Hello,

We supply panel builders with rail-mounted terminals and need a ground terminal block for switch cabinets. It sits on the cabinet's top-hat rail, joins three protective-earth wires to each other and earths them to the rail. We expect to sell 500,000 a year. It is a cheap product, sold by the box.

The wires come from above: 0.34 to 6 mm² solid and 0.25 to 4 mm² stranded, up to 4.7 mm over the insulation, stripped 9 to 10 mm. Each connection must take gauge A4 of IEC 60947-1 (3.6 x 3.1 mm). Solid and ferruled wires should go in by hand without a tool. For bare stranded wire, and for taking any wire out, fitters carry a 3.5 x 0.6 mm screwdriver. Nobody will come back to retighten anything.

The rail is IEC 60715 TH35, 7.5 or 15 mm deep: 35 ±0.3 mm wide, flanges 1 ±0.04 mm thick, channel 27 mm wide outside. The block must go on by hand, come off with the same screwdriver, and make its earth contact on any rail within those limits.

Rail space is what our customers pay for, so a block in a row may take no more than 7 mm of it. Keep it within 80 mm long and 45 mm above the rail's flanges, to clear the wiring ducts and the cover.

It will be tested to IEC 60947-7-2. Plan for 480 A for 1 s through any wire to the rail, and for a pull of 60 N on a 4 mm² wire and 80 N on a 6 mm² wire. The cabinets are dry, with air up to 55 °C inside.

Our works is equipped like any in electrical fittings: machining, die casting, press and strip work, plastics moulding, plating and assembly, with outside suppliers for screws, springs, strip and heat treatment.

Regards

The designer's answer:

**Three wires in a slice of rail**

The width governs everything. Insulation of 4.7 mm leaves 2.3 mm of the 7 mm for walls, so two wires can't stand side by side; that would take 9.4 mm. Two levels would save length, but one connection needs about 23 mm of height from the floor under the wire's end to the top of its entry. Two would take 46 mm, over the 45 mm limit. So the three stand in line along the block: one at the left, two at the right, 14.8 mm apart. That comes to 70.8 mm.

The metal needs 5.35 mm of the width. A closed box with two 0.65 mm walls would be 6.65 mm wide and would fit, but it needs a second moulding and a joint, half a million times a year. I leave one side open and let the next block's back wall close it. The block is then 6 mm wide, and the last one in a row needs a cover plate, which isn't in the model yet.

**A clamp that doesn't lean on plastic**

A screw needs a tool for every wire and may need retightening. A cage clamp also needs a tool each time. I take a push-in hairpin spring: the wire pushes the long leg aside, and the leg presses it against a copper lip.

A leaf spring braced against the housing would lose force as the polyamide creeps. Both legs of my hairpin therefore stand in one window of the busbar. The long leg presses outward on the lip, the short one inward on a tab, and the clamping force closes within the copper. The housing only locates the loop, until a wire is pulled.

The long leg slants down and outward. Its tip lies 12.2 mm from the loop's centre, so a swing of 20.3° opens it by just over 3.1 mm, enough for the gauge. A pull on the wire drags the tip up and outward, and the sheared edge bites harder.

The strip is 301 stainless, 0.38 mm thick, of 1,700 MPa temper. It reaches that stress at a strain of about 1,700/190,000 = 0.9%, and begins to take a slight set somewhat sooner. I estimate 0.8% with a screwdriver at the stop. A 0.5 mm strip bent through the same angle would reach 0.8 x 0.5/0.38 = 1.05% and stay bent. The price is a modest force, an estimated 10 N on a 4 mm² wire.

**Getting 480 A past the windows**

A 3.7 mm window in a 5.35 mm strip leaves 1.65 mm. In flat 0.9 mm copper that is 1.5 mm², or 320 A/mm² at 480 A, and one second heats it by about 520 K, far past the melting point of its tin. So I fold the front edge down as a skirt. The fold gives 1.7 mm² and the flat below it 1.3 mm². At 3.0 mm² the rise is (160 A/mm²)² x 1.7e-8 Ωm / 3.4 MJ/m³K, about 130 K.

The skirts' ends fold back to make the two outer lips; the middle lip is bent down from the top. All three reach 5.4 mm below the bar's top, because the spring's tip sinks as it opens and presses a 6 mm² wire that low.

**Gripping every rail**

A foot clamped by a screw fails on mounting by hand, and a plastic foot needs a separate earth contact. I make the foot itself the contact, in tinned phosphor bronze of spring temper. Stainless has about six times the resistance.

The hooks have different jobs. An 80 N pull on the far right wire tips the block about its left wing and loads the right hook with 80 x 51.6/32.5, about 127 N. So the right arm is stiff, about 1.7 mm wide down its side. Its hook stands only 0.85 mm below the wing, so it pinches a 1 mm flange. A housing boss props this arm from below: without it, 63 N per plate on a 5.4 mm lever would put over 1,000 MPa into the 1.4 mm section.

The left arm has to snap and release, so it is 0.75 to 0.9 mm wide and leans in over its nose, which lets a pull run along it. Its hook stands 0.4 mm below the flange, because it rises as the arm spreads and must still get under a wide, thick rail.

The foot needs 1.8 mm of bronze, but a 0.75 mm arm can't be punched cleanly from 1.8 mm strip. Two like plates of 0.9 mm, face to face, solve that with one tool.

To take the block off, a screwdriver levers a tab at the left end. A finger on the tab's leg draws the left arms outward until a toe on the housing stops them after 1.3 mm.

**One moulding, the rest press work**

The housing is injection moulded in green flame-retardant PA6. The mould opens across the width, and one slide cores the wire entries and tool holes from the top. That asks for 0.6° of draft, thin ribs, entries that narrow downward, and a window behind each snap lug. Round the foot the floor is 2.4 mm thick, so I core it 1.2 mm from the back for an even wall. The crown has two jumper channels and a marker groove. The earth mark is still to be drawn.

The busbar comes from a progressive die and is then tinned. The springs are blanked and formed from hard strip, with inside radii over four thicknesses so that they don't crack. The left spring is the same blank bent the other way. Stress relieving is bought out, as is all strip. The foot plates are blanked flat, tumbled and tinned. There are no screws.

**Order of assembly**

1. Push the tenons of both foot plates up through the busbar and rivet them; the heads draw the bar on to the shoulders.
2. Slide the three springs into their windows from the back.
3. Press this metal group sideways into the housing, loops over their bosses and foot over its peg, until two lugs snap over the foot's arms.

**Check against the brief**

- *Rail space, length, height:* met, at 6, 70.8 and 36.5 mm against 7, 80 and 45 mm. The pegs on the back add 1.2 mm at one end of a row only.
- *Gauge A4:* shown at nominal sizes only, with little to spare: the window is 3.7 mm wide and the clamp opens just over 3.1 mm. The tolerances must be added up, and the stop set back to cover them. First samples must be gauged.
- *Stripped length:* met. Thick insulation stops 11.8 mm above the pocket floor at the lip, and about 10 mm above it at the wire's inner side. A 9 mm end still passes the spring's tip by 0.9 mm.
- *Screwdriver:* fits at nominal sizes only; the tool hole narrows to 3.6 x 1.4 mm, which leaves only 0.1 mm across a 3.5 mm blade. Blade and mould tolerances can use that up, so the hole must be widened.
- *Wires in by hand:* to be tested, above all the thinnest.
- *No retightening:* to be tested. A blade at the stop may set the spring by up to 0.4°, out of 3° of preload.
- *Pull of 60 and 80 N:* to be tested. It rests on the sheared edge biting. I expect the springs, and the left arms when the left wire is pulled, to pass first yield, so a tested block must not be reused. What grip they keep must be worked out, and the left arms' 0.75 mm waist widened if theirs falls short, but only so far that they still spring back from the release's stop.
- *480 A for 1 s:* to be tested; from room temperature I estimate 160 °C in the busbar and 190 °C in the prongs. In 55 °C air both start some 35 K hotter and reach at least 195 and 225 °C. PA6 melts at 220 °C, so the prongs must be widened. Short necks are below 3 mm²: 2.7 at the prong holes, about 2.4 where each skirt joins the top, 1.9 at the outer lips' folds. I would not rate the block for the 720 A of a 6 mm² wire.
- *Rail, on and off:* to be tested at the limits. The thinnest flange is still pinched, by 0.96 - 0.85 = 0.11 mm. The widest rail needs all 1.3 mm of the release. On a 7.5 mm rail the tab clears the panel by 1.4 mm. Only friction resists sliding along the rail, so a row needs end brackets.
- *55 °C air:* met; this PA6 lasts at about 100 °C. A 120 °C rating would need a heat-stabilised grade.
- *Cheap:* not costed; pieces and tools must be priced before release.

On first mouldings I will check the catches over the outer lips once the polyamide has taken up moisture. They overlap the lips' inner edges by only about 0.03 mm.

design.py (build123d, millimetres) builds the pieces and their assembly, and ends with product, the parts list, where each made piece names the folder of its shop programs. Its other words: joins: how the copies of a body hold; flexible: thin and springy; stops: copies that meet at the end of a range; loops: pins that close a linkage; order: each copy with the way it comes from, and how far; show: about six seconds of the product at work; stands: false if it is held, hung or bolted down; mounted: what a wall, door or bench holds; set: formed after fitting; along: threaded on before the wire is fixed; limbs: a latch, tab or flap that bends as part of its piece; yearly: how many are made in a year; spec: the ratings, loads, sizes and flows of such a product.

FILE: design.py
"""Push-in earth terminal block, 4 mm2, three connections, for the 35 mm top-hat rail."""
from math import radians, tan

from build123d import *

# The open face lies at y = 0. An outline is a row of corners, (x, z) or (x, z, radius).
LENGTH, WIDTH, HEIGHT, PLAY = 70.8, 6, 36.5, 0.15

# Rail face: top-hat rails TH35-7.5 and TH35-15 of IEC 60715, 35 +-0.3 wide, with flanges of 1 +-0.04. The wings bear on them at RAIL_Z.
# The free hooks stand GRIP inside each edge. The right one stands PINCH too high, so it grips its flange on a rail of any width;
# the left one stands RISE too low, since it rises as its arm spreads and must still snap under.
RAIL_W, RAIL_T, RAIL_X, RAIL_Z = 35, 1, -7.6, 6.1
GRIP, PINCH, RISE = 0.2, 0.15, 0.4
LAND, LAND_DROP, NOSE, NOSE_DROP = 0.9, 0.15, 0.45, 0.05  # on a rail the hooks' faces slope by about 10 degrees, so that a pull can't cam them open
SEAT_L, SEAT_R, SEAT_Z = RAIL_X - RAIL_W / 2 + GRIP, RAIL_X + RAIL_W / 2 - GRIP, RAIL_Z - RAIL_T

# Clamps: sizes are those of the outer right one; the middle one is PITCH further in, the left one is its mirror image.
PITCH, LOOP_X, LOOP_Z = 14.8, 20.4, 31.4

# Busbar. Its windows are open at the back, and take gauge A4 of IEC 60947-1 (3.6 x 3.1)
BAR_T, BAR_R, BAR_TOP, BAR_FRONT, BAR_END, WINDOW_W = 0.9, 0.75, 26.6, 0.5, 31, 3.7
BAR_UNDER, BAR_FOLD = BAR_TOP - BAR_T, BAR_R + BAR_T
BAR_BACK, FOLD_Z, FOLD_END, LIP_X = BAR_FOLD + WINDOW_W, BAR_TOP - BAR_FOLD, BAR_END - BAR_FOLD, BAR_END - BAR_T
SKIRT_L, SKIRT_R, SKIRT_Z, LOBE_X, LOBE_Z = -17.8, 3, 23.5, 26.8, 22.8
SKIRT_EDGES = [[(inner, SKIRT_Z, 0.4), (side * LOBE_X, SKIRT_Z), (side * FOLD_END, LOBE_Z)] for side, inner in ((-1, SKIRT_L), (1, SKIRT_R))]
BAR_MIDDLE = [(SKIRT_L, BAR_FOLD), (SKIRT_L + BAR_T, BAR_FOLD), (SKIRT_L + BAR_T, BAR_FRONT),
              (SKIRT_R - BAR_T, BAR_FRONT), (SKIRT_R - BAR_T, BAR_FOLD), (SKIRT_R, BAR_FOLD)]  # (x, y) of the edge between the skirts
# All three lips reach below the skirts, to back the thickest wire where the spring presses it
LIP_TOP, LIP_Z = 25.6, 21.2
LIP_EDGE = [(BAR_FOLD, LOBE_Z), (BAR_FOLD + 1, LIP_Z), (BAR_BACK, LIP_Z)]  # (y, z)
REST_X, REST_Y, REST_Z, KEY_X, KEY_Y = 21.9, 3.35, 23.5, 23.2, 2.6  # the tab for the spring's short leg, and the key in the leg's notch
LIP_ROOT, REST_ROOT = LIP_X + BAR_FOLD, REST_X - BAR_FOLD

# Clamp spring: a hairpin that leans outward. A leg is rows of (straight length, then a bend in degrees)
SPRING_T, LOOP_R, KINK_R, LEAN = 0.38, 1.85, 1.6, 32
SHORT_LEG, LONG_LEG = [(3, 22), (1.15, -68), (1.05, 0)], [(2, 13), (1.6, -25), (0.4, 30), (5.65, 0)]
SPRING_FRONT, SPRING_BACK, TONGUE_Y, NOTCH_Y = 0.25, BAR_BACK - 0.1, BAR_FOLD + PLAY, KEY_Y + PLAY
SHORT_TONGUE, LONG_TONGUE, NOTCH = 5.1, 7.35, (1.85, 3.55)  # lengths along the strip, from its tips
PRELOAD, OPENING = 3, 20.3  # degrees that the free leg stands beyond the lip, and that it swings to its stop, past gauge A4

# Earth foot: two like plates, face to face
FOOT_T, FOOT_Y, FOOT_TOP, ARM_UNDER = 0.9, 1.7, 15.3, 13.9
HOLE_D, HOLE_Z = 3.4, 11.5
PRONG_X, PRONG_GAP, PRONG_W, SHOULDER_W = -11.9, 2.5, 1.8, 2.5
NECK_W, HEAD_W, HEAD_H, HEAD_TIP = 1.5, 2.1, 1.9, 0.6
NECKS = [PRONG_X + side * (PRONG_GAP + PRONG_W) / 2 for side in (-1, 1)]
PRONG_HOLE = (NECK_W, 2 * FOOT_T + 0.05)  # in the busbar
HEAD = [(NECK_W / 2, BAR_UNDER), (NECK_W / 2, BAR_TOP), (HEAD_W / 2, BAR_TOP), (HEAD_W / 2, BAR_TOP + 0.8, 1), (HEAD_TIP / 2, BAR_TOP + HEAD_H, 0.3)]
# A prong is blanked with a plain tenon. Riveting swells it in the hole and upsets the head, which draws the bar on to the shoulders
TENON_W, TENON_H = NECK_W - 0.05, 2.5
TENON = [(TENON_W / 2, BAR_UNDER), (TENON_W / 2, BAR_TOP + TENON_H - 0.7, 1), (HEAD_TIP / 2, BAR_TOP + TENON_H, 0.3)]
WING = [(2.9, 7.3, 2), (4.8, 9.3, 1.5), (8.4, 5.8, 2.5), (11, RAIL_Z), (15.6, RAIL_Z, 0.5), (15.6, 7.6, 0.8)]  # x from the rail's middle
RIGHT_ARM = [(1.8, 10.3, 1.8), (1.8, ARM_UNDER, 2.1), (11.1, ARM_UNDER, 2.2), (SEAT_R, SEAT_Z + PINCH, 0.2), (SEAT_R - LAND, SEAT_Z + PINCH - LAND_DROP, 1),
             (6.8, 3.7, 0.3), (7.9, 2.3, 0.3), (11.2, 3.8, 1.2), (13, FOOT_TOP, 3.2)]
# The left arm leans in over its nose, so that a pull runs along it. It is slimmed and lengthened, to spring back from the release's stop
ARM_X, ARM_W, WAIST_W, KNEE_X, KNEE_R, SLOT_X = -26.3, 0.8, 0.75, -24.8, 2.7, -16.1
TAIL_END, TAIL_HOOK, TAIL_Z, TAIL_W, TAIL_TOP = -31.5, -30.7, 0.8, 1, 4.9  # the tail's upturned tip
LEFT_ARM = [(KNEE_X, FOOT_TOP, KNEE_R), (ARM_X, 8, 3), (ARM_X, TAIL_Z + TAIL_W, 0.8), (TAIL_HOOK, TAIL_Z + TAIL_W, 0.4), (TAIL_HOOK, TAIL_TOP, 0.2),
            (TAIL_END + 0.2, TAIL_TOP, 0.2), (TAIL_END, TAIL_Z, 0.9), (ARM_X, TAIL_Z, 2), (-24.8, 2.5, 2), (SEAT_L + NOSE, SEAT_Z - RISE - NOSE_DROP, 0.2),
            (SEAT_L, SEAT_Z - RISE), (SEAT_L, 6.3, 1), (ARM_X + ARM_W, 7.4, 2), (KNEE_X + 0.6, FOOT_TOP - ARM_W, KNEE_R - ARM_W),
            (-18, FOOT_TOP - WAIST_W, 5), (SLOT_X, FOOT_TOP - ARM_W, 1), (SLOT_X, 10.7, 1.7)]

# Housing: levels and depths
DRAFT, RIB, TOP, CREST, HEM = 0.6, 0.9, 41, RAIL_Z + HEIGHT, RAIL_Z + PLAY
UNDER_TOP, CEILING, SEAT, SHELF, SLOT_END = 40, 27, BAR_UNDER - PLAY, SKIRT_Z - PLAY, BAR_END + 2 * PLAY
FLOOR_Y, BOSS_Y, CATCH_Y, LUG_Y, EASE = BAR_BACK, 1.2, 2.5, FOOT_Y - PLAY / 3, 0.25
BED_Y = LUG_Y + 2 * FOOT_T + PLAY

# Housing: outline. The crown has two jumper channels and a marker groove, each end a marker notch.
CHANNEL_Z, GROOVE_Z, MARKER_Z = 35.4, 37.8, 39.7
TOE_X = ARM_X - 1.3  # the toe stops the left arms when their noses are clear of the widest rail
CROWN = [(-17.2, TOP), (-16.8, CREST, 0.2), (-16, CREST, 0.2), (-15.5, 41.4), (-15.5, CHANNEL_Z), (-13, CHANNEL_Z), (-13, 40.1, 0.2),
         (-11.1, 40.1, 0.2), (-11.1, CHANNEL_Z), (-8.6, CHANNEL_Z), (-8.6, 40.8), (-7.9, CREST, 0.2), (-6.9, CREST, 0.2), (-6.4, 41.4),
         (-6.9, 40.8), (-6.7, MARKER_Z), (-3.7, MARKER_Z, 0.2), (-3.7, GROOVE_Z, 0.2), (1.2, GROOVE_Z, 0.2), (1.2, MARKER_Z, 0.2),
         (4.2, MARKER_Z), (4.4, 40.7), (4.1, 41.7), (4.6, 41.7), (5.1, TOP)]
END = [(33.2, TOP, 1.2), (34.1, 36, 0.5), (32.4, 35.9), (33.1, 31), (34, 31.1), (34.1, 31.6), (34.9, 31.4, 0.3), (LENGTH / 2, 28, 8), (LENGTH / 2, 25, 8)]
BELLY = [(34.7, 19.5, 3), (32.4, 14.8, 3), (21.2, 14.8, 3), (18.6, 12.2, 3), (16.8, 4.2, 0.4), (13.6, 3.3, 0.4), (10.4, 4.2), (10.4, HEM),
         (TOE_X, HEM), (TOE_X, 4.7), (-27.9, 4.3), (-28.5, 4.3), (-29, 7.3), (-29.5, 12.6)]
RELEASE_LEG = [(-32.8, 12.6, 0.6), (TAIL_END - PLAY, 4.2, 5), (TAIL_END - PLAY, 1.6, 2), (-32.2, 0, 0.3), (-34.9, 0, 0.3), (-34.6, 3.7, 0.2),
               (-33.7, 3.7, 0.2), (-33.8, 1.1, 0.55), (-32.6, 1.1, 0.55), (-32.6, 4.8, 5), (-34, 14)]
PARTITIONS = [[(-16, 35), (-8, 35), (-8, 38), (-16, 38)], [(-4.2, 37.3), (1.7, 37.3), (1.7, 38.6), (-4.2, 38.6)]]  # behind channels and groove
TAB_WEB = [(-34.2, 0.5), (-32.3, 0.5), (-32.3, 3.5), (-34.2, 3.5)]  # ties the release tab to its leg, at the back
# A finger behind the release leg laps the tail's tip by 1.2, and leaves the tail room to rise. It stands 2.3 mm into the gap beside the leg
FINGER_X, FINGER_Z, FINGER_TOP = -29.4, TAIL_TOP - 1.2, 6.2
FINGER = [(TAIL_HOOK + PLAY / 3, FINGER_Z, 0.3), (FINGER_X, FINGER_Z, 0.3), (FINGER_X, FINGER_TOP, 0.6), (TAIL_HOOK + PLAY / 3, FINGER_TOP, 0.3)]
FINGER_WEB = [(-32.2, 1.8), *FINGER[1:3], (-31.9, FINGER_TOP, 0.4), (-32.2, 7.2)]

# Housing: lightening pockets, whose floors are raised at the top and round the foot
SIDE_POCKET = [(32.4, 29.9), (34.2, 30), (34.6, 26.5, 8), (33.8, 19.4, 0.3), (33, 19.4, 0.3), (32.5, 21.3), (32.5, 25.8), (31.9, 27.4), (32.4, 28.7)]
CROWN_POCKET = [(-19.9, UNDER_TOP), (-16.5, UNDER_TOP), (-16.5, CHANNEL_Z - RIB, 1), (-7.5, CHANNEL_Z - RIB, 1), (-7.5, MARKER_Z - RIB),
                (-4.7, MARKER_Z - RIB), (-4.7, GROOVE_Z - RIB, 1), (2.2, GROOVE_Z - RIB, 1), (2.2, MARKER_Z - RIB), (5.2, MARKER_Z - RIB),
                (6.1, 34), (3.5, 28.3), (-6.2, 28.3), (-6.2, 31.3, 2.7), (-21.6, 31.3)]
ENTRY_POCKET = [(17.4, UNDER_TOP), (20.1, UNDER_TOP), (20.8, 34), (17.5, 33)]
STEP_Z = 19.3
LEFT_POCKET = [(-23.6, SHELF - RIB), (-17.7, SHELF - RIB), (-17.7, STEP_Z, 0.7), (-16.8, STEP_Z), (-16.8, 17.1), (-26.6, 17.1, 5), (-28.3, 13.6),
               (-31, 13.6), (-31, 16.7), (-29.6, 16.7), (-25.9, STEP_Z), (-24.4, STEP_Z, 0.7)]
MIDDLE_POCKET = [(-6.2, SEAT - RIB), (2, SEAT - RIB), (2, SHELF - RIB), (8.8, SHELF - RIB), (9.6, STEP_Z, 0.7), (11.1, STEP_Z), (15.8, 16),
                 (17.7, 13), (16, 4.9), (13.9, 4.3), (14.9, 16.9, 4.8), (-7.5, 16.9), (-7.5, STEP_Z), (-6.2, STEP_Z, 0.7)]
RIGHT_POCKET = [(17.7, SHELF - RIB), (23.6, SHELF - RIB), (24.4, STEP_Z, 0.7), (25.9, STEP_Z), (29.5, 16.8), (31.9, 16.8), (30.9, 15.8),
                (20.8, 15.8, 3), (18.4, 13.6), (18, 16), (18.9, 17.4, 0.6), (17.7, 21)]
RAISED = [[(-22, 31.8), (7, 31.8), (7, TOP), (-22, TOP)], [(-32, 0), (17.8, 0), (17.8, 18.5), (-32, 18.5)]]
RECESS_DEPTH = 1.2  # behind the raised floors, for an even wall
BACK_RECESSES = [[(-16.5, 32.8, 0.4), (1.5, 32.8, 0.4), (1.5, 36.8, 0.4), (-7.5, 36.8, 0.4), (-7.5, 34.5, 0.4), (-16.5, 34.5, 0.4)],
                 [(-25, 7.4, 1), (10, 7.4, 1), (10, 17.4, 1), (-25, 17.4, 1)]]

# Housing: room for the busbar, and at each clamp a spring chamber, a teardrop boss, a catch over the bar and a wire pocket
BAR_ROOM = [(-SLOT_END, SHELF), (-SLOT_END, CEILING, 0.6), (-21, CEILING), (-21, 30.3), (-7.2, 30.3, 1.8), (-7.2, 27.2, 0.4), (-5, 27.2),
            (-4.8, 27.5), (-3.1, 27.5), (-2.9, 27.2), (1, 27.2), (1.2, 27.5), (3, 27.5), (3, 28.3), (1.7, 28.9), (1.7, 30.4), (6, 30.4),
            (6, CEILING), (16.7, CEILING), (16.7, 27.6), (17.4, 29.3), (18.6, 30.4), (21, 30.4), (21, CEILING), (SLOT_END, CEILING, 0.6),
            (SLOT_END, SHELF), (SKIRT_R - PLAY, SHELF), (SKIRT_R - PLAY, SEAT), (-7.2, SEAT), (-7.2, 20.1), (-16.7, 20.1),
            (-16.7, SEAT), (SKIRT_L + PLAY, SEAT), (SKIRT_L + PLAY, SHELF)]
CHAMBER_D, RING_D = 5.1, 7.1
CHAMBER = [(21.5, 32.5), (22.4, 32.9), (23.8, 30.9, 3), (25.4, 29.3, 1), (25.9, 27.9, 1), (27.1, CEILING, 1), (28, CEILING), (28, 26), (19.5, 26), (19.5, 30)]
WIRE_POCKET = [(SLOT_END, 24), (BAR_END + PLAY, 21.6), (32.6, 17.7), (29.7, 17.7), (26.1, STEP_Z + RIB), (25.2, STEP_Z + RIB), (24.3, 24)]
TEARDROP = [(18.8, 33, 1.4), (21.7, 33, 1.4), (21.7, 29.7, 4), (22.8, 27.2, 0.35), (20.8, 28, 0.6), (18.8, 30.8, 1.5)]
CORE_D, MARK_DEPTH = 1.1, 0.1  # small cored holes, and the ejector pins' marks
TEARDROP_HOLE, TEARDROP_MARK, TOE_MARK = (20.3, LOOP_Z, CORE_D), (20.9, 29.2, CORE_D), (-28.7, 12.6, 1.3)
STOP = [(23.3, 23), (25.5, 23), (24, SEAT), (23.3, SEAT)]  # backs the tongue under the screwdriver, at full opening
CATCH = [(16, BAR_TOP + PLAY), (19.6, BAR_TOP + PLAY), (19.6, 27.3), (17.7, 30.7), (16.9, 30.7), (16.5, 27.7), (16, 27.7)]
# Over each outer lip a catch leads the wire past its edge, and holds the bar down when the wire is pulled
END_CATCH = [(LIP_X - 0.05, LIP_TOP + PLAY), (31.7, LIP_TOP + PLAY), (31.7, 27.3), (30.8, 27.3), (LIP_X - 0.05, 26)]

# Housing: the foot's bed, with two hollow bosses, a rib between the prongs, a ledge and two snap lugs
FOOT_BED = [(-8.4, 21), (-8.4, 16, 0.6), (13.8, 16, 3.9), (12.8, 2), (-26, 2), (-26, 5.7), (-27.7, 5.7), (-27.7, 16.2, 4.6), (-15.9, 16.2, 0.6), (-15.9, 21)]
# The bosses prop the arms when a wire is pulled; the left one reaches on under its arm's knee
BOSS_TOP_L, BOSS_TOP_R, BOSS_UNDER = FOOT_TOP - ARM_W - PLAY, ARM_UNDER - 0.2, 9.4
BOSSES = [[(-23.9, 13.9, 0.4), (-23.2, BOSS_TOP_L, 1.5), (-18.4, 14.1, 0.8), (-18.8, 10.4, 2), (-20.6, BOSS_UNDER, 1), (-22.4, BOSS_UNDER, 0.5)],
          [(2.4, BOSS_TOP_R, 0.5), (8.8, BOSS_TOP_R, 0.6), (8.7, BOSS_UNDER, 0.6), (4.6, BOSS_UNDER, 1)]]
HOLLOWS = [[(-21.5, 12.5), (-19.6, 12.5), (-19.8, 10.9, 0.8), (-20.7, 10.4), (-21.5, 10.4)], [(3.9, 12.5, 0.3), (7.7, 12.5), (7.6, 10.5), (5.1, 10.5, 0.3)]]
PRONG_RIB = [(PRONG_X - 1.1, 19.9, 0.3), (PRONG_X + 1.1, 19.9, 0.3), (PRONG_X + 1.1, 14.9, 1), (PRONG_X - 1.1, 14.9, 1)]
RIB_MARKS = [(PRONG_X, z, CORE_D) for z in (16.1, 18.6)]
LEDGE = [(RAIL_X - 3.3, 6.4), (RAIL_X + 3.3, 6.4), (RAIL_X + 3.3, 7.1), (RAIL_X - 3.3, 7.1)]
LUG_H = 2.3  # a lug leans, so that it laps its arm by 0.35 low down, where the arm gives easily
LUGS = [(-27.8, -26.7, ARM_X + 0.35, 5.9, -0.1), (13.3, 12.2, 11.3, 6.7, 0.55)]  # x of root, ramp and tip; lower z; lean

# Housing: wire entries, tool holes and the sockets for the next block
ENTRY_X, ENTRY_Y, ENTRY_R, ENTRY_Z, MOUTH, SLOT_W, FLARE = 28.4, 2.8, 2.7, 32, 0.2, 3.3, 0.7
BORE_R = ENTRY_R - (TOP - ENTRY_Z) * tan(radians(DRAFT))
# The funnel starts at the bore's own section, passes 4.7 of insulation to z = 29.5 and ends as wide as the window
FUNNEL = [(ENTRY_Z, ENTRY_Y, BORE_R, BORE_R), (30, 2.93, 2.45, 2.45), (CEILING - 0.3, BAR_FOLD + WINDOW_W / 2, 2, WINDOW_W / 2)]  # z, y and half axes
# The tool hole leads a 3.5 x 0.6 blade through the busbar's window on to the spring's tongue
TOOL_Y, TOOL_HOLE = BAR_FOLD + WINDOW_W / 2, [(TOP, 22.8, 3.6, 3.8), (29.8, 23.8, 1.4, 3.6)]  # z, x, length and width
TOOL_RECESS, TOOL_RECESS_DEPTH = [(21, UNDER_TOP), (24, UNDER_TOP), (24, 33), (23.6, 33), (22.2, 34.6)], 0.4
UPPER_SOCKETS, LOWER_SOCKETS = [(side * 32.3, 37.7, 1.6) for side in (-1, 1)], [(-32.1, 14.8, 2), (16.7, 14.7, 2)]  # x, z, diameter
SOCKET_DEPTH, PEG_H = 1.6, 1.2  # the pegs on the back


def side_plane(y):
    return Plane.XZ.offset(-y)


def mirrored(rows):
    return [(-x, *rest) for x, *rest in rows]


def at_clamps(rows):
    """The rows as they stand at the right, middle and left clamp."""
    return [rows, [(x - PITCH, *rest) for x, *rest in rows], mirrored(rows)]


def outlines(*tables):
    """One face for each table of corners."""
    faces = []
    for rows in tables:
        with BuildSketch() as sketch:
            with BuildLine():
                FilletPolyline([row[:2] for row in rows], radius=[row[2] if len(row) > 2 else 0 for row in rows], close=True)
            make_face()
        faces.append(sketch.face())
    return faces


def discs(*tables):
    """One face for each row of (x, z, diameter)."""
    return [Pos(x, z) * Face(Wire.make_circle(d / 2)) for rows in tables for x, z, d in rows]


def drafted(faces, y0, y1, ease=0):
    """Each face extruded from y0 to y1, narrowing by the mould's draft; ease chamfers the end at the open face."""
    solids = []
    for face in faces:
        with BuildPart() as prism:
            extrude(side_plane(y0) * face, amount=abs(y1 - y0), dir=(0, y1 - y0, 0))
            draft(prism.faces().filter_by(Axis.Y, reverse=True), Plane((0, y0, 0), z_dir=(0, y1 - y0, 0)), DRAFT)
            if ease:
                chamfer(prism.faces().sort_by(Axis.Y)[0].edges(), ease)
        solids.append(prism.solid())
    return solids


def make_entries():
    """What is cored from the top: three wire entries with mouth, side slot and funnel, and their tool holes."""
    with BuildPart() as entry:
        with Locations((ENTRY_X, ENTRY_Y, ENTRY_Z)):
            Cone(BORE_R, ENTRY_R, TOP - ENTRY_Z, align=(Align.CENTER, Align.CENTER, Align.MIN))
        with Locations((ENTRY_X, ENTRY_Y, TOP - MOUTH)):
            Cone(ENTRY_R - MOUTH, ENTRY_R + MOUTH, 4 * MOUTH)
        for z, y, a, b in FUNNEL:
            with BuildSketch(Plane.XY.offset(z)), Locations((ENTRY_X, y)):
                Ellipse(a, b)
        loft(ruled=True)

        # The side slot flares at the top, and its floor slopes into the funnel
        for z, front, width in (TOP, 0, SLOT_W + FLARE), (TOP - FLARE, 0, SLOT_W + 0.2), (ENTRY_Z, 0, SLOT_W), (ENTRY_Z - 2, 1.5, SLOT_W - 0.1):
            with BuildSketch(Plane.XY.offset(z)), Locations((ENTRY_X, front)):
                Rectangle(width, ENTRY_Y - front, align=(Align.CENTER, Align.MIN))
        loft(ruled=True)
        for z, x, length, width in TOOL_HOLE:
            with BuildSketch(Plane.XY.offset(z)), Locations((x, TOOL_Y)):
                Rectangle(length, width)
        loft()
    return [entry.part, Pos(-PITCH, 0, 0) * entry.part, entry.part.mirror(Plane.YZ)]

def make_rooms():
    """What is cored from the open face: the pockets, and the rooms of busbar, springs, wires and foot."""
    with BuildPart() as rooms:
        add(drafted(outlines(CROWN_POCKET, ENTRY_POCKET, LEFT_POCKET, MIDDLE_POCKET, RIGHT_POCKET, SIDE_POCKET, mirrored(SIDE_POCKET)), 0, FLOOR_Y))
        rings = discs(*at_clamps([(LOOP_X, LOOP_Z, RING_D)]), [(x, z, d + 2 * RIB) for x, z, d in LOWER_SOCKETS])
        add(drafted(rings, FLOOR_Y, 0), mode=Mode.SUBTRACT)
        add(drafted(outlines(*RAISED), WIDTH, BED_Y), mode=Mode.SUBTRACT)
        add(drafted(outlines(BAR_ROOM, *at_clamps(CHAMBER), *at_clamps(WIRE_POCKET)), 0, FLOOR_Y))
        add(drafted(discs(*at_clamps([(LOOP_X, LOOP_Z, CHAMBER_D)])), 0, FLOOR_Y))
        add(drafted(outlines(FOOT_BED), 0, BED_Y))
        add(drafted(outlines(*at_clamps(TEARDROP)), FLOOR_Y, 0, EASE), mode=Mode.SUBTRACT)
        add(drafted(outlines(*at_clamps(CATCH), *at_clamps(STOP)), FLOOR_Y, CATCH_Y), mode=Mode.SUBTRACT)
        add(drafted(outlines(END_CATCH, mirrored(END_CATCH)), FLOOR_Y, BAR_FOLD), mode=Mode.SUBTRACT)
    return rooms.part


def make_back_cores():
    # Cored from the back: the recesses, and a window behind each snap lug
    windows = [[(x + lean * up / LUG_H, z + up) for x, up in ((root, -PLAY), (tip, -PLAY), (tip, LUG_H + PLAY), (root, LUG_H + PLAY))]
               for root, _, tip, z, lean in LUGS]
    return drafted(outlines(*BACK_RECESSES), WIDTH, WIDTH - RECESS_DEPTH) + drafted(outlines(*windows), WIDTH, LUG_Y)


def make_housing():
    with BuildPart() as housing:
        add(drafted(outlines([*CROWN, *END, *BELLY, *RELEASE_LEG, *mirrored(END)[::-1]]), WIDTH, 0))
        add(drafted(outlines(*PARTITIONS, TAB_WEB), WIDTH, FLOOR_Y))
        add(make_rooms(), mode=Mode.SUBTRACT)
        add(make_entries(), mode=Mode.SUBTRACT)
        add(drafted(outlines(*at_clamps(TOOL_RECESS)), 0, TOOL_RECESS_DEPTH), mode=Mode.SUBTRACT)

        # Bosses, rib, ledge and peg that carry the foot
        add(drafted(outlines(*BOSSES, PRONG_RIB), BED_Y, BOSS_Y, EASE) + drafted(outlines(LEDGE), BED_Y, BOSS_Y))
        add(drafted(outlines(*HOLLOWS), BOSS_Y, BED_Y), mode=Mode.SUBTRACT)
        add(drafted(discs([(RAIL_X, HOLE_Z, HOLE_D - PLAY)]), BED_Y, FOOT_Y - EASE, EASE))

        # Snap lugs over the foot's arms
        for root, ramp, tip, z, lean in LUGS:
            with BuildSketch(Plane.XY.offset(z)):
                Polygon((root, 0), (ramp, 0), (tip, BOSS_Y), (tip, LUG_Y), (root, LUG_Y), align=None)
            extrude(amount=Vector(lean, LUG_H).length, dir=(lean, 0, LUG_H))
        add(make_back_cores(), mode=Mode.SUBTRACT)

        # Finger of the release leg
        add(drafted(outlines(FINGER_WEB), WIDTH, BED_Y) + drafted(outlines(FINGER), WIDTH, FOOT_Y - EASE, EASE))

        # Cored holes, ejector marks, sockets and pegs
        add(drafted(discs([(RAIL_X, HOLE_Z, CORE_D)], *at_clamps([TEARDROP_HOLE])), 0, BED_Y), mode=Mode.SUBTRACT)
        add(drafted(discs(*at_clamps([TEARDROP_MARK]), [TOE_MARK]), 0, MARK_DEPTH), mode=Mode.SUBTRACT)
        add(drafted(discs(RIB_MARKS), BOSS_Y, BOSS_Y + MARK_DEPTH), mode=Mode.SUBTRACT)
        add(drafted(discs(UPPER_SOCKETS, LOWER_SOCKETS), 0, SOCKET_DEPTH), mode=Mode.SUBTRACT)
        add(drafted(discs([(x, z, d - PLAY) for x, z, d in UPPER_SOCKETS + LOWER_SOCKETS]), WIDTH, WIDTH + PEG_H))
    return housing.part


def hanging(face, z, way):
    """Section of a tab that is bent down from the busbar to z; its root lies the given way from its face."""
    back, root = face + way * BAR_T, face + way * (BAR_FOLD + BAR_T)
    return [(face, z), (face, BAR_TOP, BAR_FOLD), (root, BAR_TOP), (root, BAR_UNDER), (back, BAR_UNDER, BAR_R), (back, z)]


def make_busbar():
    with BuildPart() as bar:
        with BuildSketch(Plane.XY.offset(BAR_UNDER)):
            Polygon((-FOLD_END, BAR_BACK), (-FOLD_END, BAR_FOLD), *BAR_MIDDLE, (FOLD_END, BAR_FOLD), (FOLD_END, BAR_BACK), align=None)
            window = [(KEY_X, BAR_FOLD), (LIP_ROOT, BAR_FOLD), (LIP_ROOT, BAR_BACK), (REST_ROOT, BAR_BACK), (REST_ROOT, KEY_Y), (KEY_X, KEY_Y)]
            add(outlines(*at_clamps(window)), mode=Mode.SUBTRACT)
            with Locations([(x, FOOT_Y + FOOT_T) for x in NECKS]):
                Rectangle(*PRONG_HOLE, mode=Mode.SUBTRACT)
        extrude(amount=BAR_T)

        # Skirts, whose ends fold back as the outer contact lips
        for side, edge in zip((-1, 1), SKIRT_EDGES):
            inner, outer = edge[0][0], edge[-1][0]
            with BuildSketch(Plane.YZ.offset(inner)), Locations((BAR_FOLD, FOLD_Z)):
                Circle(BAR_FOLD)
                Circle(BAR_R, mode=Mode.SUBTRACT)
                Rectangle(BAR_FOLD, BAR_FOLD, align=(Align.MAX, Align.MIN), mode=Mode.INTERSECT)
            extrude(amount=outer - inner)
            with BuildSketch(side_plane(0)):
                add(outlines([(inner, FOLD_Z), *edge, (outer, FOLD_Z)]))
            extrude(amount=BAR_T, dir=(0, 1, 0))
            with BuildSketch(Plane.XY.offset(LOBE_Z)), Locations((outer, BAR_FOLD)):
                Circle(BAR_FOLD)
                Circle(BAR_R, mode=Mode.SUBTRACT)
                Rectangle(BAR_FOLD, BAR_FOLD, align=(Align.MIN if side > 0 else Align.MAX, Align.MAX), mode=Mode.INTERSECT)
            extrude(amount=FOLD_Z - LOBE_Z)
            with BuildSketch(Plane.YZ.offset(side * LIP_X)):
                Polygon(*LIP_EDGE, (BAR_BACK, LIP_TOP), (BAR_FOLD, LIP_TOP), align=None)
            extrude(amount=side * BAR_T)

        # The middle contact lip, and the tabs for the springs
        with BuildSketch(side_plane(BAR_FOLD)):
            add(outlines(hanging(LIP_X - PITCH, LOBE_Z, 1)))
        extrude(amount=WINDOW_W, dir=(0, 1, 0))
        with BuildSketch(Plane.YZ.offset(LIP_X - PITCH)):
            Polygon(*LIP_EDGE, (BAR_BACK, LOBE_Z), align=None)
        extrude(amount=BAR_T)
        with BuildSketch(side_plane(REST_Y)):
            add(outlines(*at_clamps(hanging(REST_X, REST_Z, -1))))
        extrude(amount=BAR_BACK - REST_Y, dir=(0, 1, 0))
    return bar.part


def spring_line():
    """The strip's middle line, from the tip of the long leg to that of the short one."""
    radius = LOOP_R + SPRING_T / 2
    with BuildLine() as line:
        CenterArc((0, 0), radius, 0, 180)
        for x, rows in (-radius, SHORT_LEG), (radius, LONG_LEG):
            start, heading = (x, 0), -90
            for length, bend in rows:
                end = PolarLine(start, length, heading)
                if bend:
                    end = JernArc(end @ 1, end % 1, KINK_R + SPRING_T / 2, bend)
                start, heading = end @ 1, heading + bend
    return line.wire()


def spring_steps(length):
    """What is cut from the strip's front edge: from and to along it, and how far back."""
    return [(0, LONG_TONGUE, TONGUE_Y), (length - SHORT_TONGUE, length, TONGUE_Y), (length - NOTCH[1], length - NOTCH[0], NOTCH_Y)]


def make_spring():
    """As fitted, upright about the middle of its loop."""
    line = spring_line()
    with BuildPart() as spring:
        with BuildSketch(side_plane(SPRING_FRONT)):
            trace(line.edges(), SPRING_T)
        extrude(amount=SPRING_BACK - SPRING_FRONT, dir=(0, 1, 0))
        for start, end, y in spring_steps(line.length):
            with BuildSketch(side_plane(0)):
                trace(line.trim(start / line.length, end / line.length).edges(), 2 * SPRING_T)
            extrude(amount=y, dir=(0, 1, 0), mode=Mode.SUBTRACT)
    return spring.part


def make_left_spring():
    """The tongues lie at the back edge, so the left spring is the same blank bent the other way"""
    return make_spring().mirror(Plane.YZ)


def prong(side, end):
    """From the foot's top edge up the outer side, over the head or tenon and down into the slot."""
    inner = PRONG_X + side * PRONG_GAP / 2
    top = [(NECKS[side > 0] + side * x, *rest) for x, *rest in end + mirrored(end)[::-1]]
    return [(inner + side * PRONG_W, FOOT_TOP, 1), (inner + side * PRONG_W, 22.5, 2), (inner + side * SHOULDER_W, 24.2, 1),
            (inner + side * SHOULDER_W, BAR_UNDER), *top, (inner, BAR_UNDER), (inner, 14.6, 1.2)]


def foot_outline(end):
    wings = [(RAIL_X + x, *rest) for x, *rest in mirrored(WING)[::-1] + WING]
    return [*wings, *RIGHT_ARM, *prong(1, end), *prong(-1, end)[::-1], *LEFT_ARM]


def make_foot(end=HEAD):
    with BuildPart() as foot:
        with BuildSketch(Plane.XZ):
            add(outlines(foot_outline(end)))
            with Locations((RAIL_X, HOLE_Z)):
                Circle(HOLE_D / 2, mode=Mode.SUBTRACT)
        extrude(amount=-FOOT_T)
    return foot.part


if __name__ == "__main__":
    housing, busbar, spring, left_spring, foot = make_housing(), make_busbar(), make_spring(), make_left_spring(), make_foot()
    assembly = Compound(children=[
        Location() * housing,  # Housing-1
        Location() * busbar,  # Busbar-1
        Location((LOOP_X, 0, LOOP_Z), (0, -LEAN, 0)) * spring,  # Clamp spring-1
        Location((LOOP_X - PITCH, 0, LOOP_Z), (0, -LEAN, 0)) * spring,  # Clamp spring-2
        Location((-LOOP_X, 0, LOOP_Z), (0, LEAN, 0)) * left_spring,  # Left clamp spring-1
        Location((0, FOOT_Y, 0)) * foot,  # Earth foot-1
        Location((0, FOOT_Y + FOOT_T, 0)) * foot,  # Earth foot-2
    ])

# The copies that bend, and their roots
SPRINGS, FEET, HOOKS = ["Clamp spring-1", "Clamp spring-2", "Left clamp spring-1"], ["Earth foot-1", "Earth foot-2"], ["hook 1", "hook 2"]
LEG_ROOT, ARM_ROOT, RELEASE, SPREAD = (-33, WIDTH / 2, 10.5), (-23.5, FOOT_Y + FOOT_T, 14.7), 12, 7.5
CLAMP_ROOTS = at_clamps([(LOOP_X, WIDTH / 2, LOOP_Z)])
SPRING_BOXES = [[[-0.5, 0, -13], [5, WIDTH, 3]]] * 2 + [[[-5, 0, -13], [0.5, WIDTH, 3]]]

product = {
    "name": "Push-in earth terminal block",
    "yearly": 500000,
    "pieces": {
        "Housing": {"folder": "housing", "material": "PA6 V0", "finish": "#5fd22a plastic"},
        "Busbar": {"folder": "busbar", "material": "copper", "finish": "tin"},  # half hard
        "Clamp spring": {"folder": "clamp_spring", "material": "stainless spring steel 301", "finish": "#4a3c38 steel", "flexible": True},
        "Left clamp spring": {"folder": "left_clamp_spring", "material": "stainless spring steel 301", "finish": "#4a3c38 steel", "flexible": True},
        "Earth foot": {"folder": "earth_foot", "material": "phosphor bronze", "finish": "tin", "set": True}},
    # Both plates snap past the lugs, which then catch the front one; that holds the rear one. The hooks are the plates' own arms
    "joins": [*[["Busbar-1", foot, "stake"] for foot in FEET], *[["Housing-1", arm, "snap"] for arm in FEET + HOOKS]],
    "limbs": [
        # A spring bends all round its loop and along both legs, not only within this box
        *[{"name": f"clamp {n}", "of": spring, "box": box, "at": root, "axis": [0, 1 if root[0] > 0 else -1, 0], "range": [0, OPENING]}
          for n, (spring, box, [root]) in enumerate(zip(SPRINGS, SPRING_BOXES, CLAMP_ROOTS), 1)],
        # The release leg bends from the housing down, and so turns about a point a third of the way along
        {"name": "release", "of": "Housing-1", "box": [[-LENGTH, -1, -1], [FINGER_X + 0.03, WIDTH + 1, LEG_ROOT[2]]], "at": LEG_ROOT,
         "axis": [0, 1, 0], "range": [0, RELEASE]},
        # The left arms bend all the way from the wings, not only beyond this root; their noses move 1.3
        *[{"name": hook, "of": foot, "box": [[-LENGTH, -1, 0], [ARM_ROOT[0], 2, 16]], "at": ARM_ROOT, "axis": [0, 1, 0], "range": [0, SPREAD]}
          for hook, foot in zip(HOOKS, FEET)]],
    # The finger slides on the tails as a pin does in a slot, once it has taken up its play
    "loops": [{"between": [hook, "release"], "type": "slot", "at": [TAIL_HOOK, FOOT_Y + FOOT_T, FINGER_Z], "axis": [0, 1, 0], "along": [0, 0, 1]}
              for hook in HOOKS],

    "stops": [*[{"joint": f"clamp {n}", "at": OPENING, "between": [f"clamp {n}", "Housing-1"]} for n in (1, 2, 3)],
              {"joint": "release", "at": RELEASE, "between": ["hook 2", "Housing-1"]}],
    "order": [
        {"put": ["Housing-1"]},
        {"group": "metal", "steps": [
            {"put": ["Busbar-1"]},
            *[{"put": [foot], "from": [0, 0, -1], "travel": 32} for foot in FEET],
            {"put": SPRINGS, "from": [0, 1, 0], "travel": 6}]},
        {"put": ["@metal"], "from": [0, -1, 0], "travel": 8}],
    "show": [{"move": {"clamp 3": OPENING}, "seconds": 0.8},
             {"move": {"clamp 3": 0, "clamp 2": OPENING}, "seconds": 0.9},
             {"move": {"clamp 2": 0, "clamp 1": OPENING}, "seconds": 0.9},
             {"move": {"clamp 1": 0}, "seconds": 0.8},
             {"move": {"release": RELEASE}, "seconds": 1.5},
             {"move": {"release": 0}, "seconds": 1}],
    "stands": False,
    "mounted": FEET,
    "spec": {"size": [LENGTH, WIDTH + PEG_H, CREST], "grams": 15,
             # Pull-out rating of a 6 mm2 wire; most of it goes through the spring into the housing, the rest into the end catch
             "loads": [{"on": "Busbar-1", "newtons": 80, "way": [0, 0, 1], "at": [LIP_X, BAR_FOLD + WINDOW_W / 2, LOBE_Z]}]},
}
